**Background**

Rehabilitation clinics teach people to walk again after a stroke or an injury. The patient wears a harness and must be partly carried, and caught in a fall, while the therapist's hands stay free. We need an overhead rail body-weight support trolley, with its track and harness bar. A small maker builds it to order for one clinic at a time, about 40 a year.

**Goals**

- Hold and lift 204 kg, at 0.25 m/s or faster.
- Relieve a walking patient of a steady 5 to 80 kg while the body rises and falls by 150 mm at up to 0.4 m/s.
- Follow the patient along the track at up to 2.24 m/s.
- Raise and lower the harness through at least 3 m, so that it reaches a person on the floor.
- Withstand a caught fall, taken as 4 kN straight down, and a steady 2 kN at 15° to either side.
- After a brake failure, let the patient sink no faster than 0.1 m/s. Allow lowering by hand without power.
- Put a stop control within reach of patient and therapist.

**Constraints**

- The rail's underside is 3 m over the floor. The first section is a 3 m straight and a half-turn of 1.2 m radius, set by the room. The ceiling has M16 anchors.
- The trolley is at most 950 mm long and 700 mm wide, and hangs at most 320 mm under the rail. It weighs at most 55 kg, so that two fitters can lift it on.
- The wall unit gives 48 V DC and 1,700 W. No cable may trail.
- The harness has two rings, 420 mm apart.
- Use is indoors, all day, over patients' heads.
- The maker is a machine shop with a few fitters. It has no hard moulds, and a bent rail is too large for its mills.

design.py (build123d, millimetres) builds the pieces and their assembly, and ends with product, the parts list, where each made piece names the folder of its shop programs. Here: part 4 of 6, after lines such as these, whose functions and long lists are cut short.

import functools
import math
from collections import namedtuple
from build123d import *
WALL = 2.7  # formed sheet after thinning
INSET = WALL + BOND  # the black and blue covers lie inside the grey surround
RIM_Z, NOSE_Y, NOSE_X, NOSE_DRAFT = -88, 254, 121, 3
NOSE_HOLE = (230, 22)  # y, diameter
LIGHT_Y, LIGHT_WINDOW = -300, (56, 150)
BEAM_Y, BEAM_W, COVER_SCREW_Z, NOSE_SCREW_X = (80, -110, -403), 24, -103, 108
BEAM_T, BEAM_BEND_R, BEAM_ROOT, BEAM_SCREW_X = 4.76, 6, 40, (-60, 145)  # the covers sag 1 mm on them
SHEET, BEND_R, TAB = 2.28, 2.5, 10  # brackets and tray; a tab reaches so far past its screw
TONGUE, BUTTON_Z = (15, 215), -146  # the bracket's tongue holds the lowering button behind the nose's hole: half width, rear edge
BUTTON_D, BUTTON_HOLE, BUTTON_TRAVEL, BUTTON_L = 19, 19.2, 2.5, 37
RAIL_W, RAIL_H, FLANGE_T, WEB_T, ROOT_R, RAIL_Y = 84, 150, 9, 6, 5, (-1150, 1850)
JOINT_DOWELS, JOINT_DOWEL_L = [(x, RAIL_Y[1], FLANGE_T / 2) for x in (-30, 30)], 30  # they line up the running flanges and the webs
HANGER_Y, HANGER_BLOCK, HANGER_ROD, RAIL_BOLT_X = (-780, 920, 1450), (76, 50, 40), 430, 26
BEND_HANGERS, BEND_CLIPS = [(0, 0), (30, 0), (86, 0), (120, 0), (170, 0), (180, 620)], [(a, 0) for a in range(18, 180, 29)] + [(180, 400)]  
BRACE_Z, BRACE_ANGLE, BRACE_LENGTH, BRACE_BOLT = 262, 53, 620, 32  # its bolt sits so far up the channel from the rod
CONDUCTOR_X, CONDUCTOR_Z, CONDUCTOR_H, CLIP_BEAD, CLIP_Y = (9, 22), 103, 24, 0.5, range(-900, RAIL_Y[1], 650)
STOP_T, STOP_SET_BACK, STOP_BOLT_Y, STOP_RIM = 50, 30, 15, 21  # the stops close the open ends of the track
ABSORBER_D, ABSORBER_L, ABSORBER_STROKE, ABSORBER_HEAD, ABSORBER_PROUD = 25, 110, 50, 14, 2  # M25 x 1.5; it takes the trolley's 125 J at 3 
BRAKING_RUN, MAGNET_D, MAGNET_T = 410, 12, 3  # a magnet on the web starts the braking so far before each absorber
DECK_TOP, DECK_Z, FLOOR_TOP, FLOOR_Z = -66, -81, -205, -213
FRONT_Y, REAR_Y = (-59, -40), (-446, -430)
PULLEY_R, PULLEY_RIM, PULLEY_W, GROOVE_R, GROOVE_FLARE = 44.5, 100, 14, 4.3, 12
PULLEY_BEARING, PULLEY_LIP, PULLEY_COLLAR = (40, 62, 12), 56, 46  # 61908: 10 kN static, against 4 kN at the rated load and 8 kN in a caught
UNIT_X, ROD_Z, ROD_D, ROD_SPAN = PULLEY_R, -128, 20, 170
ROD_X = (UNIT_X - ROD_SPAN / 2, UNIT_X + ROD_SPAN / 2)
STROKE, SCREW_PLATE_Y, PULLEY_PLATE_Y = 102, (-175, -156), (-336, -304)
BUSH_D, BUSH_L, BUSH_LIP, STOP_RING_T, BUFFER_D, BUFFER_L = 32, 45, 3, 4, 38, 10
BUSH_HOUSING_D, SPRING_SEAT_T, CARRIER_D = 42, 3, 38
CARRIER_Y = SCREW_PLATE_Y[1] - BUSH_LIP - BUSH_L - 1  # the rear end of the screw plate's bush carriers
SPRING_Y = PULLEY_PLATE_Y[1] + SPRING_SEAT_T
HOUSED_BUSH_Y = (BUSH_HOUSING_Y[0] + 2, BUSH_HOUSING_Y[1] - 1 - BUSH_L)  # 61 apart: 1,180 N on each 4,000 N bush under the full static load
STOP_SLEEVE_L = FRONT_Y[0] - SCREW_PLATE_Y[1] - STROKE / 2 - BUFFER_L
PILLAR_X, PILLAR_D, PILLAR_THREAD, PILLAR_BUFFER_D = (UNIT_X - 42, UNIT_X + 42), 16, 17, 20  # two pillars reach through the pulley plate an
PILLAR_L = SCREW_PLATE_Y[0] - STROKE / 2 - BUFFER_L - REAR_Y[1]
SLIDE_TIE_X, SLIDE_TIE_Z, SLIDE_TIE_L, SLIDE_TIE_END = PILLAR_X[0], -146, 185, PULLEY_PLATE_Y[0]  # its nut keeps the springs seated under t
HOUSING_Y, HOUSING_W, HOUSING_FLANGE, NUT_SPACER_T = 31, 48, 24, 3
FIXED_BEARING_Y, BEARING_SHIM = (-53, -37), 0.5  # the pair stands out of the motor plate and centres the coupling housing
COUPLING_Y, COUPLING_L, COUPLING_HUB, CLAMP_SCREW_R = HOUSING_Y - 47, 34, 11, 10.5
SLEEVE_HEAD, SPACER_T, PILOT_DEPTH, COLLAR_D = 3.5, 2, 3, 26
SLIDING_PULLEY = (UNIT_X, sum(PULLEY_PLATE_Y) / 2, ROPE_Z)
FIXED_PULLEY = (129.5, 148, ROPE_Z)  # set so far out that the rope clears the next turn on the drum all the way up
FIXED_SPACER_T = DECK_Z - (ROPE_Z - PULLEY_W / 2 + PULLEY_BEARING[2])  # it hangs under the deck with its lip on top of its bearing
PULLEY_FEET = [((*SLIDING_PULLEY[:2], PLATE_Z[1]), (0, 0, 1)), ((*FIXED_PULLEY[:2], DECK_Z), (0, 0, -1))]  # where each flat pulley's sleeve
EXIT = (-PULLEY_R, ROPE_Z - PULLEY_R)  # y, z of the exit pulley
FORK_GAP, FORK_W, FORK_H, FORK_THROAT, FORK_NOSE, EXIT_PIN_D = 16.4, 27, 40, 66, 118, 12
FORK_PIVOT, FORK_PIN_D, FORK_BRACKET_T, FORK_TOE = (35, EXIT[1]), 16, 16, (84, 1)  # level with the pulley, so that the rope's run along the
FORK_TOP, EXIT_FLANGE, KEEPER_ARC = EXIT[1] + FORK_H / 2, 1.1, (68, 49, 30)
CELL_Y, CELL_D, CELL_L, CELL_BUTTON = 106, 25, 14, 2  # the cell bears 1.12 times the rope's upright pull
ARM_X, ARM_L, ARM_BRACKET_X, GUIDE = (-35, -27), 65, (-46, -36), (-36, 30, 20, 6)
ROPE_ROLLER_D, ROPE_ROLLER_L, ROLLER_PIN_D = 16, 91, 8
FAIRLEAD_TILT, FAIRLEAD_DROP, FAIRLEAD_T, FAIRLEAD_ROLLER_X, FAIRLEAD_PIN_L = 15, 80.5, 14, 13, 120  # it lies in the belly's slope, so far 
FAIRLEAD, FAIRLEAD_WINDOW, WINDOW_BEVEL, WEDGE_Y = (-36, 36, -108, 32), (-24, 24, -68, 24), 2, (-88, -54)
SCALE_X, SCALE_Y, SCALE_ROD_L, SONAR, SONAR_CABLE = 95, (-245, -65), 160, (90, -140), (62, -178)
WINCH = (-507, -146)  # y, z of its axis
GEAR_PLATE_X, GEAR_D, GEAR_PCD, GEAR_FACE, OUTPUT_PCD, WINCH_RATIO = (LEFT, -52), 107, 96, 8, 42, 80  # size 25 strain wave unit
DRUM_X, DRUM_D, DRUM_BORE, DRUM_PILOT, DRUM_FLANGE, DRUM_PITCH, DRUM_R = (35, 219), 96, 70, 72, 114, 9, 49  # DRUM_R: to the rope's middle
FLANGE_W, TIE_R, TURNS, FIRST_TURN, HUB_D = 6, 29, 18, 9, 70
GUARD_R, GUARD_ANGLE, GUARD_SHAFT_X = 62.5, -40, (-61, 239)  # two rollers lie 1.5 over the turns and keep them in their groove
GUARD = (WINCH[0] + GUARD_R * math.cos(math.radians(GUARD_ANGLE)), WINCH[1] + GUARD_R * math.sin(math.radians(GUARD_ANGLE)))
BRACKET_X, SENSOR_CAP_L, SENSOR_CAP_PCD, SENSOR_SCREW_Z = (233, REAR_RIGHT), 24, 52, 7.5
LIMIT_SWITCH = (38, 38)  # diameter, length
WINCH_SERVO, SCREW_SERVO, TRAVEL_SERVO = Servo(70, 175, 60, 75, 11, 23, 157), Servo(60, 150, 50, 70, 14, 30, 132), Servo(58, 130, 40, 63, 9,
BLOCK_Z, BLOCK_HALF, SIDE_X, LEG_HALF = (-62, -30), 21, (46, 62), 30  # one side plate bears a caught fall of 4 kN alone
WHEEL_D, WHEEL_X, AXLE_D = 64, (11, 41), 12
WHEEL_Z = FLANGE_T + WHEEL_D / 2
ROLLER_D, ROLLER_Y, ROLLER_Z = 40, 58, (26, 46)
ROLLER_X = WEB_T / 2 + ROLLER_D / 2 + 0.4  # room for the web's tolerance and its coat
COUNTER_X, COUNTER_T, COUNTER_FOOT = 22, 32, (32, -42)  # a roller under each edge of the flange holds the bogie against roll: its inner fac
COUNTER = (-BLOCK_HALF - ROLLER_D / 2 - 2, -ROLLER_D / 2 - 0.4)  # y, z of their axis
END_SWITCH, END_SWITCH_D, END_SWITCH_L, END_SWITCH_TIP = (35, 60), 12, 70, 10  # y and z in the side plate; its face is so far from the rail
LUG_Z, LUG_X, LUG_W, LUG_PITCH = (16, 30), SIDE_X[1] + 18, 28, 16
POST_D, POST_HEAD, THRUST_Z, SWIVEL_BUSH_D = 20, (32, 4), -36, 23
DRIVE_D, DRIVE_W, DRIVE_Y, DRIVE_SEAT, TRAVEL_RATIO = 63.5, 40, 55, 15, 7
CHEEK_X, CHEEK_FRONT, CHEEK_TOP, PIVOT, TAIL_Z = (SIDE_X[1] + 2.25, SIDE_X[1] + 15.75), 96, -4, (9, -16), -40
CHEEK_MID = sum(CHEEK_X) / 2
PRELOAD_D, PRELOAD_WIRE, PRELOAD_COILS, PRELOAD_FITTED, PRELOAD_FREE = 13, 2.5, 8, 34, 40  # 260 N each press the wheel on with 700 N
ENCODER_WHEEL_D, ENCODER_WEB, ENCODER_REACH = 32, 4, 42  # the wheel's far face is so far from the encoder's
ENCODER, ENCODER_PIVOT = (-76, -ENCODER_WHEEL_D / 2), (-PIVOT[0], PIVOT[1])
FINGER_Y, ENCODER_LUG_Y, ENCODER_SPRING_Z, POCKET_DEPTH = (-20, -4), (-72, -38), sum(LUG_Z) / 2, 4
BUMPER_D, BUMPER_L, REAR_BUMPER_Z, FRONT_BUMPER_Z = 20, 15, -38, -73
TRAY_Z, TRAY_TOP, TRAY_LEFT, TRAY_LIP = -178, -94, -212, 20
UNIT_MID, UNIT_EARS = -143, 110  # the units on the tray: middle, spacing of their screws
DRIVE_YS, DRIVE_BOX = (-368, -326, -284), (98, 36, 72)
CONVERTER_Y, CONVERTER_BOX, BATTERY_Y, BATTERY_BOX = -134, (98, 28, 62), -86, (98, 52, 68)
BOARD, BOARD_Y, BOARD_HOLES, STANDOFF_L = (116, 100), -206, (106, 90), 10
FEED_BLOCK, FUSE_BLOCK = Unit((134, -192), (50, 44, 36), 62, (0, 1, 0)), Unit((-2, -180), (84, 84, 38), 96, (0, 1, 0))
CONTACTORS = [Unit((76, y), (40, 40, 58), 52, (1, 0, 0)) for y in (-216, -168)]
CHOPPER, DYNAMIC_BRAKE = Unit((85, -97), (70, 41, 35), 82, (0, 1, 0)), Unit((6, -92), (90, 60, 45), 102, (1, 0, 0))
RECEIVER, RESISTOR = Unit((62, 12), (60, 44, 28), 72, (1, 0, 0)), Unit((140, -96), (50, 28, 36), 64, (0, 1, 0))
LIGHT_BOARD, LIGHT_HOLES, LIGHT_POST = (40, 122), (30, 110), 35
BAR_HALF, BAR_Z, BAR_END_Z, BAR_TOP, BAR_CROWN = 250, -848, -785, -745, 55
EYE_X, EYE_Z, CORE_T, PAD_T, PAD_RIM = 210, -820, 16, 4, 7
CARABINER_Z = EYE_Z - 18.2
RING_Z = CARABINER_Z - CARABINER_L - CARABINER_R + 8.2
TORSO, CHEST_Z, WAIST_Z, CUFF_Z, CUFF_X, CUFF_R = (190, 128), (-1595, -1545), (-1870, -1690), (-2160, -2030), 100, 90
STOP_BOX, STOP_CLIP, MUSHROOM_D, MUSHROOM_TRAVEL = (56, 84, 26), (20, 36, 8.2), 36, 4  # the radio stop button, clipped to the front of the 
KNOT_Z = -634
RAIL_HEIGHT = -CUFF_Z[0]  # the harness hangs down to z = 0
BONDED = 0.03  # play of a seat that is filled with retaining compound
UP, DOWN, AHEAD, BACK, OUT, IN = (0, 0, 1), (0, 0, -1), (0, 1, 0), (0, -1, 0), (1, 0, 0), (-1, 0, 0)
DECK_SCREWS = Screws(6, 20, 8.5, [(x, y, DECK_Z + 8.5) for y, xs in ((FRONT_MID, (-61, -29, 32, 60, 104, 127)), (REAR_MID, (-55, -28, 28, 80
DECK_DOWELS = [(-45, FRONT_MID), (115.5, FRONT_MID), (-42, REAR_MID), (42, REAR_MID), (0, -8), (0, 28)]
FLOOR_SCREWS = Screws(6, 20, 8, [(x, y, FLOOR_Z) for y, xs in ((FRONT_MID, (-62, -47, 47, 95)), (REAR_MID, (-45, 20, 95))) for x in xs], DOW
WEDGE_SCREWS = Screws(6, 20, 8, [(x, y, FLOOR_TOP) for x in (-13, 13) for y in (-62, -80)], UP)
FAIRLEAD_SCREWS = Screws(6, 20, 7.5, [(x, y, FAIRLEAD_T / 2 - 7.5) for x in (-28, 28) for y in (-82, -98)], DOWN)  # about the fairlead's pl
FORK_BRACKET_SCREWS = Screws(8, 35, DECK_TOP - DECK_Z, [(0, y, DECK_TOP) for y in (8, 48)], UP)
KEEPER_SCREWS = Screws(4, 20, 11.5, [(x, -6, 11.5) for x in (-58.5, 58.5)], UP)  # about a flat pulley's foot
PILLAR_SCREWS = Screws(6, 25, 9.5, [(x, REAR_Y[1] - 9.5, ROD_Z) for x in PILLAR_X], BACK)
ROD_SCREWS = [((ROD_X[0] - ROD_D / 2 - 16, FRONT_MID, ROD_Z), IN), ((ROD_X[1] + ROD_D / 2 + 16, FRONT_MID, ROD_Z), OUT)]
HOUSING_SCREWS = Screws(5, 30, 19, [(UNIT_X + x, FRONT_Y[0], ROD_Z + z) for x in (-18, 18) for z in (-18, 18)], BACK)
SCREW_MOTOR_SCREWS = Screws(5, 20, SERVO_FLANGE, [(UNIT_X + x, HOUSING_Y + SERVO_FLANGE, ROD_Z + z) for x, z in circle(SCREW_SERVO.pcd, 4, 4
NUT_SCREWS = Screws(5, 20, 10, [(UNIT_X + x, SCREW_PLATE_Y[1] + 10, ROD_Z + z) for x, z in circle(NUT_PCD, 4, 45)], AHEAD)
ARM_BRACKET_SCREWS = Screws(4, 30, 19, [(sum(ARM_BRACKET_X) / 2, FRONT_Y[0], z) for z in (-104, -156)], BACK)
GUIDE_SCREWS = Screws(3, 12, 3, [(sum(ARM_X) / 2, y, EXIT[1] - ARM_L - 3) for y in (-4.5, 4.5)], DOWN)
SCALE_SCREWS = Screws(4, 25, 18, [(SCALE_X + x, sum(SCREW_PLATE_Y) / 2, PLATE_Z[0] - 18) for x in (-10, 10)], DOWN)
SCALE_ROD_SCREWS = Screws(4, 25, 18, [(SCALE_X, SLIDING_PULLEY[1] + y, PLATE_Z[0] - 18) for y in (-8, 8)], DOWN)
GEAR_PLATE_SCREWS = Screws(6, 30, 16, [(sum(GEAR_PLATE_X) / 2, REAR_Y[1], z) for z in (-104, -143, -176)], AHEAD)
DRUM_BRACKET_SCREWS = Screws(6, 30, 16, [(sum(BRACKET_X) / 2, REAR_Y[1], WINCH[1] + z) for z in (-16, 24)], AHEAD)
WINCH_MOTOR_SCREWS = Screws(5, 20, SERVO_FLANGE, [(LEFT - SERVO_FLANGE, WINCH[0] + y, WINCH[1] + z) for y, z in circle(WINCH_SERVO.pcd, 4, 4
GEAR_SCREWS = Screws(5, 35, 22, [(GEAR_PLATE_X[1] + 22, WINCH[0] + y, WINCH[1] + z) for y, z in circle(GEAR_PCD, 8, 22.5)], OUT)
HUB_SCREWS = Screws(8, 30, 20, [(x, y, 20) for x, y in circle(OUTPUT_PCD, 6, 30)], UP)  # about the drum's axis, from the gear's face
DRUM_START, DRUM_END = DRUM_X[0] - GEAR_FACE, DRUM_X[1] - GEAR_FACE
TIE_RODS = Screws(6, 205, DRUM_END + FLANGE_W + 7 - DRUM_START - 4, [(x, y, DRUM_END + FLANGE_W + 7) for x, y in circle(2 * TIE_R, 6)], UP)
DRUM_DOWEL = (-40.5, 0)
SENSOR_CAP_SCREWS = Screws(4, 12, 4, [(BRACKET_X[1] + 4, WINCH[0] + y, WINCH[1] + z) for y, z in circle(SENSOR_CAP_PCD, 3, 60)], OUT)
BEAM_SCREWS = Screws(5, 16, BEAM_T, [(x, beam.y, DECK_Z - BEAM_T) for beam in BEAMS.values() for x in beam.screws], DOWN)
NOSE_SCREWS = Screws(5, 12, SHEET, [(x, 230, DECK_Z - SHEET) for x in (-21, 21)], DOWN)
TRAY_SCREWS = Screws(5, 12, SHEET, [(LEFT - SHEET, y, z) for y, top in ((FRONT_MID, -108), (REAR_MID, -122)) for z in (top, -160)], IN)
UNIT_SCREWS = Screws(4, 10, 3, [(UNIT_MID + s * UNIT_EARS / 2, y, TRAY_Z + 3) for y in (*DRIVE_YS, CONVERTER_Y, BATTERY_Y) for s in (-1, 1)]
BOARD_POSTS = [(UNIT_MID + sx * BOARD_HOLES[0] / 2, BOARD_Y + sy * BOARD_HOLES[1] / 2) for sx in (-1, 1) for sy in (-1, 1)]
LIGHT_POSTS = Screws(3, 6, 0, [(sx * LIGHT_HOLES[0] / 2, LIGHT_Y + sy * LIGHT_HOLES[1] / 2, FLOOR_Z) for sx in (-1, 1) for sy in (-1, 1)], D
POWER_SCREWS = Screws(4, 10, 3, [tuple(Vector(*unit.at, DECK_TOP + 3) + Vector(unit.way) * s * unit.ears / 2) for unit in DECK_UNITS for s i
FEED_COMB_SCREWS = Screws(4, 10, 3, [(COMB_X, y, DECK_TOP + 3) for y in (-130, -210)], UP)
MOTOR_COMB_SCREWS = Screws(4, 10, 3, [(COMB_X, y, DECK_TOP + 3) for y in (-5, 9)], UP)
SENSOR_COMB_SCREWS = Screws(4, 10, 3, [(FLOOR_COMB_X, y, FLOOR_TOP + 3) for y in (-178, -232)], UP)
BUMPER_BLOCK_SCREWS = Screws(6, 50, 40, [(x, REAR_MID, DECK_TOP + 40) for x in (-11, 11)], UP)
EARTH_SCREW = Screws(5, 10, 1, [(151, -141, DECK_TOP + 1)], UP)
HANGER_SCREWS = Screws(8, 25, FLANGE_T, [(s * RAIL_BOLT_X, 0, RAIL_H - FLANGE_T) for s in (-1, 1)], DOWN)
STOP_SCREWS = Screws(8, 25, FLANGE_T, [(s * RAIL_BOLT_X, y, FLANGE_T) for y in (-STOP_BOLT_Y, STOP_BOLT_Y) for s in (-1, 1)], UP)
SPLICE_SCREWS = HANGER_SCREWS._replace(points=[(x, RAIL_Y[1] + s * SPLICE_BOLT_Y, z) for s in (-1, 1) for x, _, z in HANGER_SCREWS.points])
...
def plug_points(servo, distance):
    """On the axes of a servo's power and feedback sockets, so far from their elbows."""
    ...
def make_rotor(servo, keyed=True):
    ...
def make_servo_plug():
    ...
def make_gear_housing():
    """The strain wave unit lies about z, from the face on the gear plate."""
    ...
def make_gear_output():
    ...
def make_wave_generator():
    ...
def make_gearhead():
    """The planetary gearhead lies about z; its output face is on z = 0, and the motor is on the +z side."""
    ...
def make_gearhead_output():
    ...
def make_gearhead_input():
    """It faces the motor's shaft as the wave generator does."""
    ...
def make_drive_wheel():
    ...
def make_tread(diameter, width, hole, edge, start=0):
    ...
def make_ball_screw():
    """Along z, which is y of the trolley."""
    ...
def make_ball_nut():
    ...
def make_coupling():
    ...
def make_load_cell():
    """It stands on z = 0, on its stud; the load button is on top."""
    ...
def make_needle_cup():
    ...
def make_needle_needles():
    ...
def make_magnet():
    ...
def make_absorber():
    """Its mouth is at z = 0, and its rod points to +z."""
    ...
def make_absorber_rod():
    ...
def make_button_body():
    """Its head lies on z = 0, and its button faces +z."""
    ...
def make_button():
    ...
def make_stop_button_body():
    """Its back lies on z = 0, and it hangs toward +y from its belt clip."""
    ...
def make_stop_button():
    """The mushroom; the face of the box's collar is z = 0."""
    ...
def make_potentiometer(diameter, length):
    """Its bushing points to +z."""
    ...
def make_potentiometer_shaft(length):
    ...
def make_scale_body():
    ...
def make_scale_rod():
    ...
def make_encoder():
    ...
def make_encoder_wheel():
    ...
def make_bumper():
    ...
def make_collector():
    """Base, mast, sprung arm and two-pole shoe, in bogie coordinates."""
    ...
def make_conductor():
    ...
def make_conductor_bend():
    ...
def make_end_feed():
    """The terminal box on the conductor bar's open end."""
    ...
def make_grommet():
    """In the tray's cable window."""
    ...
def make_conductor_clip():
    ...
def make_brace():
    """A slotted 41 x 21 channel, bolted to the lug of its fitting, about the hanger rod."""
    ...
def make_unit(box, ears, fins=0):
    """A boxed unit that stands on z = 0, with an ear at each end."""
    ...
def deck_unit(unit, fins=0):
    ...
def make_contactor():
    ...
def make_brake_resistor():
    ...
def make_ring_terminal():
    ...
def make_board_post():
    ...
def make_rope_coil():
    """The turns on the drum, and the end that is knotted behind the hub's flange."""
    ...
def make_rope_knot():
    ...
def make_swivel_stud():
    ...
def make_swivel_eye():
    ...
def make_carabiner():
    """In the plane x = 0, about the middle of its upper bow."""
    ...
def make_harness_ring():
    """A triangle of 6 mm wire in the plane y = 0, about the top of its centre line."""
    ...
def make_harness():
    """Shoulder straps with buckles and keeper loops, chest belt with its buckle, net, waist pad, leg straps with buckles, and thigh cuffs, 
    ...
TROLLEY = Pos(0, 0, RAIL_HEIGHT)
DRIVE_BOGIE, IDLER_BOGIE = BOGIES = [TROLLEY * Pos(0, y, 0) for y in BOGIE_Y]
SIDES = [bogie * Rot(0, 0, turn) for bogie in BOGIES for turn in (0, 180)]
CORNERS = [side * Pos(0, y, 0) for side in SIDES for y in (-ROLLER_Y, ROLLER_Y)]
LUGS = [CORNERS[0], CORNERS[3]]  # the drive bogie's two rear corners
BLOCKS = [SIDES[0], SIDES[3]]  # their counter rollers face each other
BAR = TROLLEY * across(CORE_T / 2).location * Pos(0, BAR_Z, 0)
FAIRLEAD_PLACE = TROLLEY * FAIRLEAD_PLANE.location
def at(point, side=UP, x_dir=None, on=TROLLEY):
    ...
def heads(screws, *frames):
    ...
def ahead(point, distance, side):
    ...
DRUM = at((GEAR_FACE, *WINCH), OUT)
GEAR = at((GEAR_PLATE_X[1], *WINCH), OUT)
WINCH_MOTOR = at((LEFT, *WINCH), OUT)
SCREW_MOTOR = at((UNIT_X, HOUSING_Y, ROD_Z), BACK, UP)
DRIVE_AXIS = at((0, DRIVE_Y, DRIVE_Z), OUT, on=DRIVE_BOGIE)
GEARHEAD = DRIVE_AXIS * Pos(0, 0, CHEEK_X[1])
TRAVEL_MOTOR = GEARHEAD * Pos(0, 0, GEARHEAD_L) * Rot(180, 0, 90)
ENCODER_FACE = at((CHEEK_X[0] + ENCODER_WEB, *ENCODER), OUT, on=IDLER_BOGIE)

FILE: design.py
PULLEYS = [at(SLIDING_PULLEY), at(FIXED_PULLEY), at((0, *EXIT), IN)]
FEET = [at(*foot) for foot in PULLEY_FEET]
SLEEVES = [foot * Pos(0, 0, spacer + PULLEY_BEARING[2]) for foot, spacer in zip(FEET, (SPACER_T, FIXED_SPACER_T))]
PIVOTS = [(DRIVE_BOGIE, 1, PIVOT), (DRIVE_BOGIE, -1, PIVOT), (IDLER_BOGIE, 1, ENCODER_PIVOT)]
CELL_BUTTON_Z = DECK_Z - CELL_L - CELL_BUTTON
BUTTON = at((0, NOSE_HOLE[0], BUTTON_Z), DOWN)
STOP_BODY = at((0, TORSO[1] + 5, CHEST_Z[1]), AHEAD)
MUSHROOM = STOP_BODY * Pos(0, STOP_BOX[1] / 2, STOP_BOX[2] + 6)
END_SWITCHES = [at((-END_SWITCH_TIP, y, END_SWITCH[1]), IN) for y in END_SWITCH_Y]
POTS = [at((ARM_BRACKET_X[0], 0, EXIT[1]), OUT), at((BRACKET_X[1] + SENSOR_CAP_L, *WINCH), IN)]
TABS = [(y, side) for y in BEAM_Y for side in (1, -1)]
NOSE_TABS = [s * NOSE_SCREW_X for s in (1, -1)]
SERVOS = [(WINCH_MOTOR, WINCH_SERVO), (SCREW_MOTOR, SCREW_SERVO), (TRAVEL_MOTOR, TRAVEL_SERVO)]
LIGHT_Z = FLOOR_Z - LIGHT_POST
BOARD_Z = TRAY_Z - SHEET + STANDOFF_L
HANGER_TOP = RAIL_H + HANGER_BLOCK[2]
HANGERS = [TROLLEY * Pos(0, y, 0) for y in HANGER_Y] + [TROLLEY * on_bend(*a) for a in BEND_HANGERS]
BRACES = [hanger * Pos(0, 0, BRACE_Z) for hanger in HANGERS]
CLIPS = [TROLLEY * Pos(0, y, 0) for y in CLIP_Y] + [TROLLEY * on_bend(*a) for a in BEND_CLIPS]
STOPS = [TROLLEY * NEAR_STOP, TROLLEY * FAR_STOP]
ABSORBERS = [at((0, s * (STOP_T / 2 + ABSORBER_PROUD), z), (0, s, 0), on=stop) for stop, s, z in zip(STOPS, (1, -1), (REAR_BUMPER_Z, FRONT_BUMPER_Z))]
WHOLE = [TROLLEY]

PLACES = {
    "Splice screw": heads(SPLICE_SCREWS),
    "Joint dowel": [at(ahead(JOINT_DOWELS[0], JOINT_DOWEL_L / 2, BACK), AHEAD)],
    "Joint diamond pin": [at(ahead(JOINT_DOWELS[1], JOINT_DOWEL_L / 2, BACK), AHEAD)],
    "Hanger block": HANGERS,
    "Hanger screw": heads(HANGER_SCREWS, *HANGERS),
    "Hanger rod": [hanger * Pos(0, 0, RAIL_H + 8 + HANGER_ROD) for hanger in HANGERS],
    "Hanger nut": [hanger * Pos(0, 0, HANGER_TOP) for hanger in HANGERS] + [brace * Pos(0, 0, z) for z in (-14.8, 5) for brace in BRACES],
    "Brace": BRACES,
    "Conductor clip": CLIPS,
    "Clip screw": heads(CLIP_SCREWS, *CLIPS),
    "Rail stop": STOPS[:1],
    "Front stop": STOPS[1:],
    "Stop screw": heads(STOP_SCREWS, *STOPS),
    "Absorber nut": [a * Pos(0, 0, -ABSORBER_PROUD - STOP_T - 8) for a in ABSORBERS],
    "End magnet": [place * Pos(0, 0, -MAGNET_T) for screws in MAGNET_SCREWS for place in heads(screws)],
    "Magnet screw": [place for screws in MAGNET_SCREWS for place in heads(screws)],
    "Deck screw": heads(DECK_SCREWS),
    "Deck dowel": [at((x, y, DECK_Z - 8)) for x, y in DECK_DOWELS],
    "Lower frame screw": heads(FLOOR_SCREWS),
    "Wedge screw": heads(WEDGE_SCREWS),
    "Fairlead screw": heads(FAIRLEAD_SCREWS, FAIRLEAD_PLACE),
    "Fairlead pin": [at((s * FAIRLEAD_ROLLER_X, FAIRLEAD[3], 0), BACK, on=FAIRLEAD_PLACE) for s in (-1, 1)],
    "Rope roller": [at((s * FAIRLEAD_ROLLER_X, FAIRLEAD_WINDOW[2] + 0.5, 0), AHEAD, on=FAIRLEAD_PLACE) for s in (-1, 1)] + [at((DRUM_X[0] + 0.75 + k * (ROPE_ROLLER_L + 0.5), *GUARD), OUT) for k in (0, 1)],
    "Guard shaft": [at((GUARD_SHAFT_X[0], *GUARD), OUT)],
    "Guide rod": [at((x, REAR_Y[0], ROD_Z), AHEAD) for x in ROD_X],
    "Rod set screw": [at(*s) for s in ROD_SCREWS],
    "Stop sleeve": [at((x, FRONT_Y[0], ROD_Z), BACK) for x in ROD_X],
    "Stroke buffer": [at((x, FRONT_Y[0] - STOP_SLEEVE_L, ROD_Z), BACK) for x in ROD_X],
    "Slide tie": [at((SLIDE_TIE_X, SLIDE_TIE_END - 8, SLIDE_TIE_Z), BACK)],
    "Slide tie lock nut": [at((SLIDE_TIE_X, SCREW_PLATE_Y[0], SLIDE_TIE_Z), BACK)],
    "Slide tie nut": [at((SLIDE_TIE_X, SLIDE_TIE_END, SLIDE_TIE_Z), BACK)],
    "Rear buffer": [at((x, REAR_Y[1], ROD_Z), AHEAD) for x in ROD_X],
    "Stop pillar": [at((x, REAR_Y[1], ROD_Z), AHEAD) for x in PILLAR_X],
    "Pillar buffer": [at((x, REAR_Y[1] + PILLAR_L, ROD_Z), AHEAD) for x in PILLAR_X],
    "Pillar screw": heads(PILLAR_SCREWS),
    "Ball bush": [at((x, y, ROD_Z), AHEAD) for y in (SCREW_PLATE_Y[1] - BUSH_LIP - BUSH_L, *HOUSED_BUSH_Y) for x in ROD_X],
    "Bush housing": [at((x, 0, ROD_Z), AHEAD) for x in ROD_X],
    "Bush carrier": [at((x, 0, ROD_Z), AHEAD) for x in ROD_X],
    "Stop ring": [at((x, CARRIER_Y, ROD_Z), BACK) for x in ROD_X],
    "Main spring": [at((x, SPRING_Y, ROD_Z), AHEAD) for x in ROD_X],
    "Ball screw": [at((UNIT_X, 0, ROD_Z), AHEAD)],
    "Ball nut": [at((UNIT_X, SCREW_PLATE_Y[1], ROD_Z), AHEAD)],
    "Nut screw": heads(NUT_SCREWS),
    "Fixed bearing": [at((UNIT_X, FIXED_BEARING_Y[0] + d, ROD_Z), AHEAD) for d in (0, 8)],
    "Bearing shim": [at((UNIT_X, FIXED_BEARING_Y[1], ROD_Z), AHEAD)],
    "Floating bearing": [at((UNIT_X, REAR_Y[1], ROD_Z), BACK)],
    "Screw circlip": [at((UNIT_X, REAR_Y[1] - 8.05, ROD_Z), BACK)],
    "Bearing spacer": [at((UNIT_X, FIXED_BEARING_Y[1], ROD_Z), AHEAD)],
    "Bearing nut": [at((UNIT_X, FIXED_BEARING_Y[1] + NUT_SPACER_T, ROD_Z), AHEAD)],
    "Coupling": [at((UNIT_X, COUPLING_Y, ROD_Z), AHEAD)],
    "Housing screw": heads(HOUSING_SCREWS),
    "Screw motor screw": heads(SCREW_MOTOR_SCREWS),
    "Pulley": PULLEYS,
    "Pulley bearing": [p * Pos(0, 0, -PULLEY_W / 2) for p in PULLEYS],
    "Pulley spacer": [FEET[0], PULLEYS[2] * Pos(0, 0, PULLEY_BEARING[2] - PULLEY_W / 2)],
    "Fixed pulley spacer": FEET[1:],
    "Pulley sleeve": SLEEVES[:1],
    "Fixed pulley sleeve": SLEEVES[1:],
    "Pulley screw": [sleeve * Pos(0, 0, SLEEVE_HEAD) for sleeve in SLEEVES],
    "Rope keeper": FEET,
    "Keeper screw": heads(KEEPER_SCREWS, *FEET),
    "Fork bracket screw": heads(FORK_BRACKET_SCREWS),

    "Fork bearing": [at((-FORK_BRACKET_T / 2, *FORK_PIVOT), OUT)],
    "Fork pin": [at((-13, *FORK_PIVOT), OUT)],
    "Exit sleeve": [at((s * PULLEY_W / 2, *EXIT), (s, 0, 0)) for s in (1, -1)],
    "Exit pin": [at((-FORK_W / 2, *EXIT), OUT)],
    "Exit circlip": [at((FORK_W / 2 + 0.15, *EXIT), OUT)],
    "Load cell": [at((0, CELL_Y, DECK_Z), DOWN)],
    "Cell bolt": [at((0, CELL_Y, CELL_BUTTON_Z - 5.3))],
    "Cell bolt nut": [at((0, CELL_Y, FORK_TOP))],
    "Arm bracket screw": heads(ARM_BRACKET_SCREWS),
    "Guide screw": heads(GUIDE_SCREWS),
    "Shaft set screw": [at((sum(ARM_X) / 2, 0, EXIT[1] + 9)), at((9, 0, BRACKET_X[1] - GEAR_FACE + SENSOR_SCREW_Z), OUT, on=DRUM)],
    "Scale screw": heads(SCALE_SCREWS) + heads(SCALE_ROD_SCREWS),
    "Ultrasonic sensor": [at((SONAR[0], FRONT_Y[0] - 2, SONAR[1]), AHEAD)],
    "Ultrasonic sensor nut": [at((SONAR[0], FRONT_Y[1], SONAR[1]), AHEAD)],
    "Winch bracket screw": heads(GEAR_PLATE_SCREWS) + heads(DRUM_BRACKET_SCREWS),
    "Winch motor screw": heads(WINCH_MOTOR_SCREWS),
    "Gear screw": heads(GEAR_SCREWS),
    "Hub screw": heads(HUB_SCREWS, DRUM),
    "Tie rod": heads(TIE_RODS, DRUM),
    "Tie nut": [DRUM * Pos(x, y, DRUM_END + FLANGE_W) for x, y, _ in TIE_RODS.points],
    "Drum dowel": [at((*DRUM_DOWEL, DRUM_START - 5), on=DRUM)],
    "Drum bearing": [at((BRACKET_X[0], *WINCH), OUT)],
    "Sensor cap": [at((BRACKET_X[1], *WINCH), OUT)],
    "Sensor cap screw": heads(SENSOR_CAP_SCREWS),
    "Servo plug": [motor * Pos(p) for motor, servo in SERVOS for p in plug_points(servo, 0)],
    "Swivel post": BOGIES,
    "Swivel washer": [b * Pos(0, 0, DECK_TOP) for b in BOGIES],
    "Swivel bush": [b * Pos(0, 0, BLOCK_Z[0]) for b in BOGIES],
    "Thrust bearing": [b * Pos(0, 0, THRUST_Z) for b in BOGIES],
    "Post washer": [b * Pos(0, 0, THRUST_Z + THRUST_H) for b in BOGIES],
    "Post nut": [b * Pos(0, 0, THRUST_Z + THRUST_H + z) for b in BOGIES for z in (3, 11)],
    "Bogie block": BLOCKS,
    "Side dowel": [at(ahead(p, 8, IN), OUT, on=s) for s in SIDES for p in SIDE_DOWELS],
    "Counter bracket": BLOCKS,
    "Counter bracket screw": heads(COUNTER_BRACKET_SCREWS, *BLOCKS),
    "Counter roller": [at((s * COUNTER_X, *COUNTER), (s, 0, 0), on=block) for block in BLOCKS for s in (1, -1)],
    "Counter roller screw": [place for block in BLOCKS for screws in COUNTER_SCREWS for place in heads(screws, block)],
    "End switch": END_SWITCHES,
    "End switch nut": [switch * Pos(0, 0, SIDE_X[1] - END_SWITCH_TIP) for switch in END_SWITCHES],
    "Side plate": SIDES,
    "Side plate screw": heads(SIDE_SCREWS, *SIDES),
    "Wheel axle": [at((0, 0, WHEEL_Z), OUT, on=s) for s in SIDES],
    "Load wheel": [at((WHEEL_X[0], 0, WHEEL_Z), OUT, on=s) for s in SIDES],
    "Wheel circlip": [at((WHEEL_X[0] - 1.15, 0, WHEEL_Z), OUT, on=s) for s in SIDES],
    "Axle washer": [at((SIDE_X[1], 0, WHEEL_Z), OUT, on=s) for s in SIDES],
    "Axle nut": [at((SIDE_X[1] + 2, 0, WHEEL_Z), OUT, on=s) for s in SIDES],
    "Roller bracket": CORNERS,
    "Roller bracket screw": heads(ROLLER_BRACKET_SCREWS, *CORNERS),
    "Guide roller": [c * Pos(ROLLER_X, 0, ROLLER_Z[0]) for c in CORNERS],
    "Roller screw": [at((ROLLER_X, 0, ROLLER_Z[0]), DOWN, on=c) for c in CORNERS],
    "Collector": BOGIES,
    "Lug screw": heads(LUG_SCREWS, *LUGS, CORNERS[1], CORNERS[5], CORNERS[4]),
    "Spring lug": LUGS,
    "Adjusting screw": [lug * Pos(CHEEK_MID, 0, TAIL_Z + PRELOAD_FITTED + 3 + 40) for lug in LUGS],
    "Adjuster nut": [lug * Pos(CHEEK_MID, 0, LUG_Z[1]) for lug in LUGS],
    "Spring cap": [lug * Pos(CHEEK_MID, 0, TAIL_Z + PRELOAD_FITTED) for lug in LUGS],
    "Preload spring": [lug * Pos(CHEEK_MID, 0, TAIL_Z) for lug in LUGS],
    "Spring seat screw": heads(SPRING_SEAT_SCREWS, DRIVE_BOGIE),
    "Pivot screw": [at((s * SIDE_X[1], *p), (s, 0, 0), on=bogie) for bogie, s, p in PIVOTS],
    "Pivot washer": [at((s * SIDE_X[1], *p), (s, 0, 0), on=bogie) for bogie, s, p in PIVOTS],
    "Pivot bush": [at((s * CHEEK_X[0], *p), (s, 0, 0), on=bogie) for bogie, s, p in PIVOTS],
    "Bridge screw": heads(BRIDGE_SCREWS, DRIVE_BOGIE),
    "Gearhead screw": heads(GEARHEAD_SCREWS, DRIVE_BOGIE),
    "Travel motor screw": heads(TRAVEL_MOTOR_SCREWS, DRIVE_BOGIE),
    "Drive bearing": [DRIVE_AXIS * Pos(0, 0, -CHEEK_X[0] - 8)],
    "Drive circlip": [DRIVE_AXIS * Pos(0, 0, -DRIVE_W / 2 - 1.15)],
    "Drive set screw": [at((14, 0, SOCKET_SCREW_Z), OUT, on=DRIVE_AXIS)],
    "Encoder spring": [at((CHEEK_MID, ENCODER_LUG_Y[1] - POCKET_DEPTH, ENCODER_SPRING_Z), AHEAD, on=IDLER_BOGIE)],
    "Encoder screw": heads(ENCODER_SCREWS, IDLER_BOGIE),
    "Encoder wheel": [ENCODER_FACE * Pos(0, 0, -ENCODER_REACH)],
    "Bumper": [at((0, NOSE_Y, FRONT_BUMPER_Z), AHEAD), at((0, REAR_Y[0], REAR_BUMPER_Z), BACK)],
    "Bumper block screw": heads(BUMPER_BLOCK_SCREWS),
    "Beam screw": heads(BEAM_SCREWS),
    "Nose screw": heads(NOSE_SCREWS),
    "Tray screw": heads(TRAY_SCREWS),
    "Tray nut": [at((x, y, TRAY_Z - SHEET), DOWN) for x, y, _ in UNIT_SCREWS.points],
    "Unit screw": heads(UNIT_SCREWS) + heads(POWER_SCREWS),
    "Comb screw": heads(FEED_COMB_SCREWS) + heads(MOTOR_COMB_SCREWS) + heads(SENSOR_COMB_SCREWS),
    "Servo drive": [at((UNIT_MID, y, TRAY_Z)) for y in DRIVE_YS],
    "Converter": [at((UNIT_MID, CONVERTER_Y, TRAY_Z))],
    "Battery": [at((UNIT_MID, BATTERY_Y, TRAY_Z))],
    **{name: [at((*unit.at, DECK_TOP), UP, unit.way) for unit in units] for name, units in (
        ("Feed block", [FEED_BLOCK]), ("Fuse block", [FUSE_BLOCK]), ("Contactor", CONTACTORS), ("Brake chopper", [CHOPPER]), ("Dynamic brake", [DYNAMIC_BRAKE]), ("Stop receiver", [RECEIVER]), ("Brake resistor", [RESISTOR]))},
    "Earth terminal": [at(ahead(EARTH_SCREW.points[0], 1, DOWN), UP, BACK)],
    "Earth screw": heads(EARTH_SCREW),
    "Board standoff": [at((x, y, TRAY_Z - SHEET)) for x, y in BOARD_POSTS],
    "Control board": [at((UNIT_MID, BOARD_Y, BOARD_Z))],
    "Board post": heads(LIGHT_POSTS),
    "Light board": [at((0, LIGHT_Y, LIGHT_Z), DOWN)],
    "Board screw": [at((x, y, BOARD_Z + 1.6)) for x, y in BOARD_POSTS] + [at((x, y, LIGHT_Z - 1.6), DOWN) for x, y, _ in LIGHT_POSTS.points],
    "Eyelet": [at((s * EYE_X, side[1] * (CORE_T / 2 + PAD_T), EYE_Z), side) for side in (BACK, AHEAD) for s in (1, -1)],
    "Bar rim": [BAR * Pos(0, 0, z) for z in (0, CORE_T / 2)],
    "Bar pad": [BAR * Pos(0, 0, z) for z in (-PAD_T, CORE_T)],
    "Carabiner": [at((s * EYE_X, 0, CARABINER_Z)) for s in (1, -1)],
    "Harness ring": [at((s * EYE_X, 0, RING_Z)) for s in (1, -1)],
}
COUNTS = {}


def copies(name, piece, places=None):
    """The copies of a piece, at its places in the table unless others are given."""
    places = places or PLACES.get(name, WHOLE)
    COUNTS[name] = len(places)
    return [place * piece for place in places]


if __name__ == "__main__":
    assembly = Compound(children=[
        *copies("Rail", make_rail()),  # Rail
        *copies("Rail bend", make_rail_bend()),  # Rail bend
        *copies("Splice plate", make_splice_plate()),  # Splice plate
        *copies("Splice screw", make_hexagon_bolt(8, 25)),  # Splice screw
        *copies("Joint dowel", round_part((5, 0, JOINT_DOWEL_L), lead=0.5)),  # Joint dowel
        *copies("Joint diamond pin", make_diamond_pin()),  # Joint diamond pin
        *copies("Hanger block", make_hanger_block()),  # Hanger block
        *copies("Hanger screw", make_hexagon_bolt(8, 25)),  # Hanger screw
        *copies("Hanger rod", round_part((16, -HANGER_ROD, 0))),  # Hanger rod
        *copies("Hanger nut", make_nut(16, 24, 14.8)),  # Hanger nut
        *copies("Brace", make_brace()),  # Brace
        *copies("Conductor bar", make_conductor()),  # Conductor bar
        *copies("Conductor bend", make_conductor_bend()),  # Conductor bend
        *copies("End feed", make_end_feed()),  # End feed
        *copies("Conductor clip", make_conductor_clip()),  # Conductor clip
        *copies("Clip screw", make_button_screw(5, 10)),  # Clip screw
        *copies("Rail stop", make_rail_stop()),  # Rail stop
        *copies("Front stop", make_front_stop()),  # Front stop
        *copies("Stop screw", make_hexagon_bolt(8, 25)),  # Stop screw
        *copies("Shock absorber", make_absorber(), ABSORBERS),  # Shock absorber
        *copies("Shock absorber rod", make_absorber_rod(), ABSORBERS),  # Shock absorber rod
        *copies("Absorber nut", make_nut(ABSORBER_D, 30, 8)),  # Absorber nut
        *copies("End magnet", make_magnet()),  # End magnet
        *copies("Magnet screw", make_countersunk_screw(3, 8, 2, 1.2)),  # Magnet screw
        *copies("Deck", make_deck()),  # Deck
        *copies("Lower frame", make_lower_frame()),  # Lower frame
        *copies("Motor plate", make_motor_plate()),  # Motor plate
        *copies("Rod post", make_rod_post()),  # Rod post
        *copies("Winch plate", make_winch_plate()),  # Winch plate
        *copies("Bumper block", make_bumper_block()),  # Bumper block
        *copies("Deck screw", make_cap_screw(6, 20)),  # Deck screw
        *copies("Deck dowel", round_part((5, 0, 20))),  # Deck dowel
        *copies("Lower frame screw", make_button_screw(6, 20)),  # Lower frame screw
        *copies("Bumper block screw", make_cap_screw(6, 50)),  # Bumper block screw
        *copies("Bumper", make_bumper()),  # Bumper
        *copies("Guide rod", round_part((ROD_D - 0.01, 0, FRONT_Y[1] - REAR_Y[0]), lead=1)),  # Guide rod
        *copies("Rod set screw", make_set_screw(6, 16)),  # Rod set screw
        *copies("Stop sleeve", make_stop_sleeve()),  # Stop sleeve
        *copies("Stroke buffer", round_part((BUFFER_D, 0, BUFFER_L), bore_d=ROD_D - 0.6)),  # Stroke buffer
        *copies("Rear buffer", round_part((BUFFER_D, 0, BUFFER_L), bore_d=ROD_D - 0.6)),  # Rear buffer
        *copies("Stop pillar", make_stop_pillar()),  # Stop pillar
        *copies("Pillar buffer", round_part((6, -10, 0), (PILLAR_BUFFER_D, 0, BUFFER_L), lead=0.5)),  # Pillar buffer
        *copies("Pillar screw", make_cap_screw(6, 25)),  # Pillar screw
        *copies("Screw plate", make_screw_plate()),  # Screw plate
        *copies("Pulley plate", make_pulley_plate()),  # Pulley plate
        *copies("Ball bush", round_part((BUSH_D - BONDED, 0, BUSH_L), bore_d=ROD_D + 0.03, lead=0.5)),  # Ball bush
        *copies("Bush housing", make_bush_housing()),  # Bush housing
        *copies("Bush carrier", make_bush_carrier()),  # Bush carrier
        *copies("Stop ring", round_part((BUSH_HOUSING_D, 0, STOP_RING_T), bore_d=BUSH_D - 1)),  # Stop ring
        *copies("Main spring", make_main_spring()),  # Main spring
        *copies("Slide tie", round_part((6, -SLIDE_TIE_L, 0))),  # Slide tie
        *copies("Slide tie lock nut", make_nut(6, 10, 3.2)),  # Slide tie lock nut
        *copies("Slide tie nut", make_nut(6, 10, 5.2, 1.8)),  # Slide tie nut
        *copies("Ball screw", make_ball_screw()),  # Ball screw
        *copies("Ball nut", make_ball_nut()),  # Ball nut
        *copies("Nut screw", make_cap_screw(5, 20)),  # Nut screw
        *copies("Fixed bearing inner ring", make_inner_ring(12, 28, 8), PLACES["Fixed bearing"]),  # Fixed bearing inner ring
        *copies("Fixed bearing outer ring", make_outer_ring(12, 28, 8), PLACES["Fixed bearing"]),  # Fixed bearing outer ring
        *copies("Floating bearing inner ring", make_inner_ring(10, 26, 8), PLACES["Floating bearing"]),  # Floating bearing inner ring
        *copies("Floating bearing outer ring", make_outer_ring(10, 26, 8), PLACES["Floating bearing"]),  # Floating bearing outer ring
        *copies("Screw circlip", make_circlip(9.6, 1.8, 3.3, 1)),  # Screw circlip
        *copies("Bearing shim", round_part((27.9, 0, BEARING_SHIM), bore_d=20)),  # Bearing shim
        *copies("Bearing spacer", make_bearing_spacer()),  # Bearing spacer
        *copies("Bearing nut", make_nut(12, 18, 10.8, 3.6)),  # Bearing nut
        *copies("Coupling", make_coupling()),  # Coupling
        *copies("Coupling housing", make_coupling_housing()),  # Coupling housing
        *copies("Housing screw", make_cap_screw(5, 30)),  # Housing screw
        *copies("Screw motor", make_servo(SCREW_SERVO), [SCREW_MOTOR]),  # Screw motor
        *copies("Screw motor rotor", make_rotor(SCREW_SERVO, keyed=False), [SCREW_MOTOR]),  # Screw motor rotor
        *copies("Screw motor screw", make_cap_screw(5, 20)),  # Screw motor screw
        *copies("Pulley", make_pulley()),  # Pulley
        *copies("Pulley bearing inner ring", make_inner_ring(*PULLEY_BEARING), PLACES["Pulley bearing"]),  # Pulley bearing inner ring
        *copies("Pulley bearing outer ring", make_outer_ring(*PULLEY_BEARING), PLACES["Pulley bearing"]),  # Pulley bearing outer ring
        *copies("Pulley sleeve", make_pulley_sleeve()),  # Pulley sleeve
        *copies("Pulley spacer", make_pulley_spacer()),  # Pulley spacer
        *copies("Fixed pulley sleeve", make_fixed_pulley_sleeve()),  # Fixed pulley sleeve
        *copies("Fixed pulley spacer", make_fixed_pulley_spacer()),  # Fixed pulley spacer
        *copies("Pulley screw", make_countersunk_screw(8, 35, 5, 3.5)),  # Pulley screw
        *copies("Rope keeper", make_rope_keeper()),  # Rope keeper
        *copies("Keeper screw", make_cap_screw(4, 20)),  # Keeper screw
        *copies("Fork bracket", make_fork_bracket()),  # Fork bracket
        *copies("Fork bracket screw", make_cap_screw(8, 35)),  # Fork bracket screw
        *copies("Fork bearing cup", make_needle_cup(), PLACES["Fork bearing"]),  # Fork bearing cup
        *copies("Fork bearing needles", make_needle_needles(), PLACES["Fork bearing"]),  # Fork bearing needles
        *copies("Fork pin", round_part((FORK_PIN_D, 0, 26), lead=0.5)),  # Fork pin
        *copies("Exit fork", make_exit_fork()),  # Exit fork
        *copies("Exit pin", make_exit_pin()),  # Exit pin
        *copies("Exit sleeve", make_exit_sleeve()),  # Exit sleeve
        *copies("Exit circlip", make_circlip(11.5, 1.8, 3.3, 1)),  # Exit circlip
        *copies("Load cell", make_load_cell()),  # Load cell
        *copies("Cell bolt", make_hexagon_bolt(8, 30)),  # Cell bolt
        *copies("Cell bolt nut", make_nut(8, 13, 6.8)),  # Cell bolt nut
        *copies("Fairlead wedge", make_fairlead_wedge()),  # Fairlead wedge
        *copies("Wedge screw", make_button_screw(6, 20)),  # Wedge screw
        *copies("Fairlead", make_fairlead(), [FAIRLEAD_PLACE]),  # Fairlead
        *copies("Fairlead screw", make_cap_screw(6, 20)),  # Fairlead screw
        *copies("Fairlead pin", round_part((ROLLER_PIN_D, 0, FAIRLEAD_PIN_L), lead=0.5)),  # Fairlead pin
        *copies("Rope roller", make_rope_roller()),  # Rope roller
        *copies("Arm bracket", make_arm_bracket()),  # Arm bracket
        *copies("Arm bracket screw", make_cap_screw(4, 30)),  # Arm bracket screw
        *copies("Rope arm", make_rope_arm()),  # Rope arm
        *copies("Rope guide", make_rope_guide()),  # Rope guide
        *copies("Guide screw", make_cap_screw(3, 12)),  # Guide screw
        *copies("Arm potentiometer", make_potentiometer(22, 14), POTS[:1]),  # Arm potentiometer
        *copies("Arm potentiometer shaft", make_potentiometer_shaft(19), POTS[:1]),  # Arm potentiometer shaft
        *copies("Drum potentiometer", make_potentiometer(*LIMIT_SWITCH), POTS[1:]),  # Drum potentiometer
        *copies("Drum potentiometer shaft", make_potentiometer_shaft(24), POTS[1:]),  # Drum potentiometer shaft
        *copies("Shaft set screw", make_set_screw(4, 6)),  # Shaft set screw
        *copies("Linear encoder", make_scale_body()),  # Linear encoder
        *copies("Linear encoder rod", make_scale_rod()),  # Linear encoder rod
        *copies("Scale screw", make_cap_screw(4, 25)),  # Scale screw
        *copies("Ultrasonic sensor", round_part((12, 0, 50), (9, 50, 58))),  # Ultrasonic sensor
        *copies("Ultrasonic sensor nut", make_nut(12, 18, 6)),  # Ultrasonic sensor nut
        *copies("Gear plate", make_gear_plate()),  # Gear plate
        *copies("Drum bracket", make_drum_bracket()),  # Drum bracket
        *copies("Winch bracket screw", make_cap_screw(6, 30)),  # Winch bracket screw
        *copies("Guard shaft", round_part((ROLLER_PIN_D - 0.01, 0, GUARD_SHAFT_X[1] - GUARD_SHAFT_X[0]), lead=0.5)),  # Guard shaft
        *copies("Winch motor", make_winch_motor(), [WINCH_MOTOR]),  # Winch motor
        *copies("Brake release", make_brake_release(), [WINCH_MOTOR]),  # Brake release
        *copies("Winch motor rotor", make_rotor(WINCH_SERVO), [WINCH_MOTOR]),  # Winch motor rotor
        *copies("Winch motor screw", make_cap_screw(5, 20)),  # Winch motor screw
        *copies("Gear housing", make_gear_housing(), [GEAR]),  # Gear housing
        *copies("Gear output", make_gear_output(), [GEAR]),  # Gear output
        *copies("Wave generator", make_wave_generator(), [GEAR]),  # Wave generator
        *copies("Gear screw", make_cap_screw(5, 35)),  # Gear screw
        *copies("Drum hub", make_drum_hub(), [DRUM]),  # Drum hub
        *copies("Drum", make_drum(), [DRUM]),  # Drum
        *copies("Drum end", make_drum_end(), [DRUM]),  # Drum end
        *copies("Hub screw", make_cap_screw(8, 30)),  # Hub screw
        *copies("Tie rod", round_part((6, -TIE_RODS.length, 0))),  # Tie rod
        *copies("Tie nut", make_nut(6, 10, 5.2, 1.8)),  # Tie nut
        *copies("Drum dowel", round_part((5, 0, 12))),  # Drum dowel
        *copies("Drum bearing inner ring", make_inner_ring(20, 42, 12), PLACES["Drum bearing"]),  # Drum bearing inner ring

        *copies("Drum bearing outer ring", make_outer_ring(20, 42, 12), PLACES["Drum bearing"]),  # Drum bearing outer ring
        *copies("Sensor cap", make_sensor_cap()),  # Sensor cap
        *copies("Sensor cap screw", make_cap_screw(4, 12)),  # Sensor cap screw
        *copies("Wound rope", make_rope_coil(), [DRUM]),  # Wound rope
        *copies("Servo plug", make_servo_plug()),  # Servo plug
        *copies("Swivel post", make_swivel_post()),  # Swivel post
        *copies("Swivel washer", make_swivel_washer()),  # Swivel washer
        *copies("Swivel bush", round_part((SWIVEL_BUSH_D, 0, 25), bore_d=20.02, lead=0.4)),  # Swivel bush
        *copies("Thrust bearing housing washer", make_thrust_housing_washer(), PLACES["Thrust bearing"]),  # Thrust bearing housing washer
        *copies("Thrust bearing balls", make_thrust_balls(), PLACES["Thrust bearing"]),  # Thrust bearing balls
        *copies("Thrust bearing shaft washer", make_thrust_shaft_washer(), PLACES["Thrust bearing"]),  # Thrust bearing shaft washer
        *copies("Post washer", round_part((30, 0, 3), bore_d=17)),  # Post washer
        *copies("Post nut", make_nut(16, 24, 8)),  # Post nut
        *copies("Bogie block", make_bogie_block()),  # Bogie block
        *copies("Side plate", make_side_plate()),  # Side plate
        *copies("Side plate screw", make_cap_screw(6, 25)),  # Side plate screw
        *copies("Side dowel", round_part((5, 0, 20))),  # Side dowel
        *copies("Wheel axle", make_wheel_axle()),  # Wheel axle
        *copies("Load wheel", make_tread(WHEEL_D, WHEEL_X[1] - WHEEL_X[0] - 1, 17.2, 3, 0.5)),  # Load wheel
        *copies("Load wheel hub", round_part((17, 0, WHEEL_X[1] - WHEEL_X[0]), bore_d=AXLE_D), PLACES["Load wheel"]),  # Load wheel hub
        *copies("Wheel circlip", make_circlip(11.5, 1.8, 3.3, 1)),  # Wheel circlip
        *copies("Axle washer", round_part((20, 0, 2), bore_d=10.5)),  # Axle washer
        *copies("Axle nut", make_nut(10, 16, 8.4, 3)),  # Axle nut
        *copies("Roller bracket", make_roller_bracket()),  # Roller bracket
        *copies("Roller bracket screw", make_cap_screw(5, 25)),  # Roller bracket screw
        *copies("Guide roller", make_tread(ROLLER_D - 0.1, 18, 13.4, 2, 1)),  # Guide roller
        *copies("Guide roller hub", round_part((13.2, 0, ROLLER_Z[1] - ROLLER_Z[0]), bore_d=8.05), PLACES["Guide roller"]),  # Guide roller hub
        *copies("Roller screw", make_cap_screw(8, 30)),  # Roller screw
        *copies("Counter bracket", make_counter_bracket()),  # Counter bracket
        *copies("Counter bracket screw", make_cap_screw(8, 45)),  # Counter bracket screw
        *copies("Counter roller", make_tread(ROLLER_D, 18, 13.4, 2, 1)),  # Counter roller
        *copies("Counter roller hub", round_part((13.2, 0, ROLLER_Z[1] - ROLLER_Z[0]), bore_d=8.05), PLACES["Counter roller"]),  # Counter roller hub
        *copies("Counter roller screw", make_cap_screw(8, 35)),  # Counter roller screw
        *copies("End switch", round_part((END_SWITCH_D, 0, END_SWITCH_L), lead=0.5)),  # End switch
        *copies("End switch nut", make_nut(END_SWITCH_D, 18, 6)),  # End switch nut
        *copies("Collector", make_collector()),  # Collector
        *copies("Spring lug", make_spring_lug()),  # Spring lug
        *copies("Lug screw", make_cap_screw(5, 25)),  # Lug screw
        *copies("Adjusting screw", make_hexagon_bolt(6, 40, 10, 4)),  # Adjusting screw
        *copies("Adjuster nut", make_nut(6, 10, 3.2)),  # Adjuster nut
        *copies("Spring cap", make_spring_cap()),  # Spring cap
        *copies("Preload spring", make_preload_spring()),  # Preload spring
        *copies("Spring seat screw", make_cap_screw(4, 8)),  # Spring seat screw
        *copies("Motor cheek", make_motor_cheek(), [DRIVE_BOGIE]),  # Motor cheek
        *copies("Bearing cheek", make_bearing_cheek(), [DRIVE_BOGIE]),  # Bearing cheek
        *copies("Rocker bridge", make_rocker_bridge(), [DRIVE_BOGIE]),  # Rocker bridge
        *copies("Bridge screw", make_cap_screw(5, 16)),  # Bridge screw
        *copies("Pivot screw", make_pivot_screw()),  # Pivot screw
        *copies("Pivot washer", round_part((20, 0, 2), bore_d=10.5)),  # Pivot washer
        *copies("Pivot bush", round_part((14, 0, 10), bore_d=10.02, lead=0.3)),  # Pivot bush
        *copies("Gearhead", make_gearhead(), [GEARHEAD]),  # Gearhead
        *copies("Gearhead output", make_gearhead_output(), [GEARHEAD]),  # Gearhead output
        *copies("Gearhead input", make_gearhead_input(), [TRAVEL_MOTOR]),  # Gearhead input
        *copies("Gearhead screw", make_cap_screw(5, 20)),  # Gearhead screw
        *copies("Travel motor", make_servo(TRAVEL_SERVO), [TRAVEL_MOTOR]),  # Travel motor
        *copies("Travel motor rotor", make_rotor(TRAVEL_SERVO), [TRAVEL_MOTOR]),  # Travel motor rotor
        *copies("Travel motor screw", make_cap_screw(4, 16)),  # Travel motor screw
        *copies("Drive shaft", make_drive_shaft(), [DRIVE_AXIS]),  # Drive shaft
        *copies("Drive wheel", make_drive_wheel(), [DRIVE_AXIS]),  # Drive wheel
        *copies("Drive key", make_parallel_key(), [DRIVE_AXIS]),  # Drive key
        *copies("Drive circlip", make_circlip(14.3, 2.2, 3.6, 1)),  # Drive circlip
        *copies("Drive set screw", make_set_screw(6, 8)),  # Drive set screw
        *copies("Drive bearing inner ring", make_inner_ring(10, 26, 8), PLACES["Drive bearing"]),  # Drive bearing inner ring
        *copies("Drive bearing outer ring", make_outer_ring(10, 26, 8), PLACES["Drive bearing"]),  # Drive bearing outer ring
        *copies("Encoder plate", make_encoder_plate(), [IDLER_BOGIE]),  # Encoder plate
        *copies("Encoder lug", make_encoder_lug(), [IDLER_BOGIE]),  # Encoder lug
        *copies("Encoder spring", make_encoder_spring()),  # Encoder spring
        *copies("Travel encoder", make_encoder(), [ENCODER_FACE]),  # Travel encoder
        *copies("Travel encoder shaft", round_part((6, -20, 16)), [ENCODER_FACE]),  # Travel encoder shaft
        *copies("Encoder wheel", make_encoder_wheel()),  # Encoder wheel
        *copies("Encoder screw", make_cap_screw(3, 8)),  # Encoder screw
        *copies("Front beam", make_front_beam()),  # Front beam
        *copies("Middle beam", make_middle_beam()),  # Middle beam
        *copies("Right rear beam", make_right_rear_beam()),  # Right rear beam
        *copies("Left rear beam", make_left_rear_beam()),  # Left rear beam
        *copies("Nose bracket", make_nose_bracket()),  # Nose bracket
        *copies("Beam screw", make_button_screw(5, 16)),  # Beam screw
        *copies("Nose screw", make_button_screw(5, 12)),  # Nose screw
        *copies("Beam nut", make_clinch_nut(), [TROLLEY * tab.location * Rot(180, 0, 0) for tab in [beam_tab(*t).offset(-BEAM_T) for t in TABS] + [on_nose(x, WALL + SHEET) for x in NOSE_TABS]]),  # Beam nut
        *copies("Electronics tray", make_electronics_tray()),  # Electronics tray
        *copies("Tray screw", make_button_screw(5, 12)),  # Tray screw
        *copies("Tray nut", make_clinch_nut()),  # Tray nut
        *copies("Board standoff", round_part((4.2, 0, STANDOFF_L), bore_d=3)),  # Board standoff
        *copies("Servo drive", make_unit(DRIVE_BOX, UNIT_EARS, fins=8)),  # Servo drive
        *copies("Converter", make_unit(CONVERTER_BOX, UNIT_EARS)),  # Converter
        *copies("Battery", make_unit(BATTERY_BOX, UNIT_EARS)),  # Battery
        *copies("Feed block", deck_unit(FEED_BLOCK)),  # Feed block
        *copies("Fuse block", deck_unit(FUSE_BLOCK)),  # Fuse block
        *copies("Contactor", make_contactor()),  # Contactor
        *copies("Brake chopper", deck_unit(CHOPPER)),  # Brake chopper
        *copies("Dynamic brake", deck_unit(DYNAMIC_BRAKE, fins=7)),  # Dynamic brake
        *copies("Stop receiver", deck_unit(RECEIVER)),  # Stop receiver
        *copies("Lowering button body", make_button_body(), [BUTTON]),  # Lowering button body
        *copies("Lowering button", make_button(), [BUTTON]),  # Lowering button
        *copies("Lowering button nut", make_nut(BUTTON_D, 22, 3), [BUTTON * Pos(0, 0, -SHEET - 3)]),  # Lowering button nut
        *copies("Brake resistor", make_brake_resistor()),  # Brake resistor
        *copies("Unit screw", make_button_screw(4, 10)),  # Unit screw
        *copies("Earth terminal", make_ring_terminal()),  # Earth terminal
        *copies("Earth screw", make_button_screw(5, 10)),  # Earth screw
        *copies("Feed comb", make_feed_comb()),  # Feed comb
        *copies("Motor comb", make_motor_comb()),  # Motor comb
        *copies("Sensor comb", make_sensor_comb()),  # Sensor comb
        *copies("Comb screw", make_button_screw(4, 10)),  # Comb screw
        *copies("Grommet", make_grommet()),  # Grommet
        *copies("Control board", make_control_board()),  # Control board
        *copies("Light board", make_light_board()),  # Light board
        *copies("Board post", make_board_post()),  # Board post
        *copies("Board screw", make_button_screw(3, 6)),  # Board screw
        *copies("Belly cover", make_belly_cover()),  # Belly cover
        *copies("Right surround", make_right_surround()),  # Right surround
        *copies("Right side cover", make_right_side_cover()),  # Right side cover
        *copies("Right pod", make_right_pod()),  # Right pod
        *copies("Right pod cap", make_right_pod_cap()),  # Right pod cap
        *copies("Left surround", make_left_surround()),  # Left surround
        *copies("Left side cover", make_left_side_cover()),  # Left side cover
        *copies("Left pod", make_left_pod()),  # Left pod
        *copies("Left pod cap", make_left_pod_cap()),  # Left pod cap
        *copies("Rope bezel", make_rope_bezel()),  # Rope bezel
        *copies("Rope insert", make_rope_insert()),  # Rope insert
        *copies("Gloss panel", make_gloss_panel()),  # Gloss panel
        *copies("Light guide", make_light_guide()),  # Light guide
        *copies("Badge", make_badge()),  # Badge
        *copies("Cover screw", make_button_screw(4, 16), [TROLLEY * tab.location for tab in [on_wall(y, 0 if y == BEAM_Y[2] else INSET, side) for y, side in TABS] + [on_nose(x, 0) for x in NOSE_TABS]]),  # Cover screw
        *copies("Rope knot", make_rope_knot(), [at((0, 0, KNOT_Z))]),  # Rope knot
        *copies("Swivel eye", make_swivel_eye(), [at((0, 0, BAR_TOP))]),  # Swivel eye
        *copies("Swivel stud", make_swivel_stud(), [at((0, 0, BAR_TOP))]),  # Swivel stud
        *copies("Bar core", make_bar_core(), [BAR]),  # Bar core
        *copies("Bar rim", make_bar_rim()),  # Bar rim
        *copies("Bar pad", make_bar_pad()),  # Bar pad
        *copies("Eyelet", make_eyelet()),  # Eyelet
        *copies("Carabiner", make_carabiner()),  # Carabiner
        *copies("Harness ring", make_harness_ring()),  # Harness ring
        *copies("Harness", make_harness()),  # Harness
        *copies("Stop button body", make_stop_button_body(), [STOP_BODY]),  # Stop button body
        *copies("Stop button", make_stop_button(), [MUSHROOM]),  # Stop button
    ])

    def n(name, *numbers):
        """The names of these copies of a piece, or of all."""
        return [f"{name}-{k}" for k in numbers or range(1, COUNTS[name] + 1)]

    def each(*names):
        return [copy for name in names for copy in n(name)]

    def spot(point):
        return [point[0], point[1], point[2] + RAIL_HEIGHT]
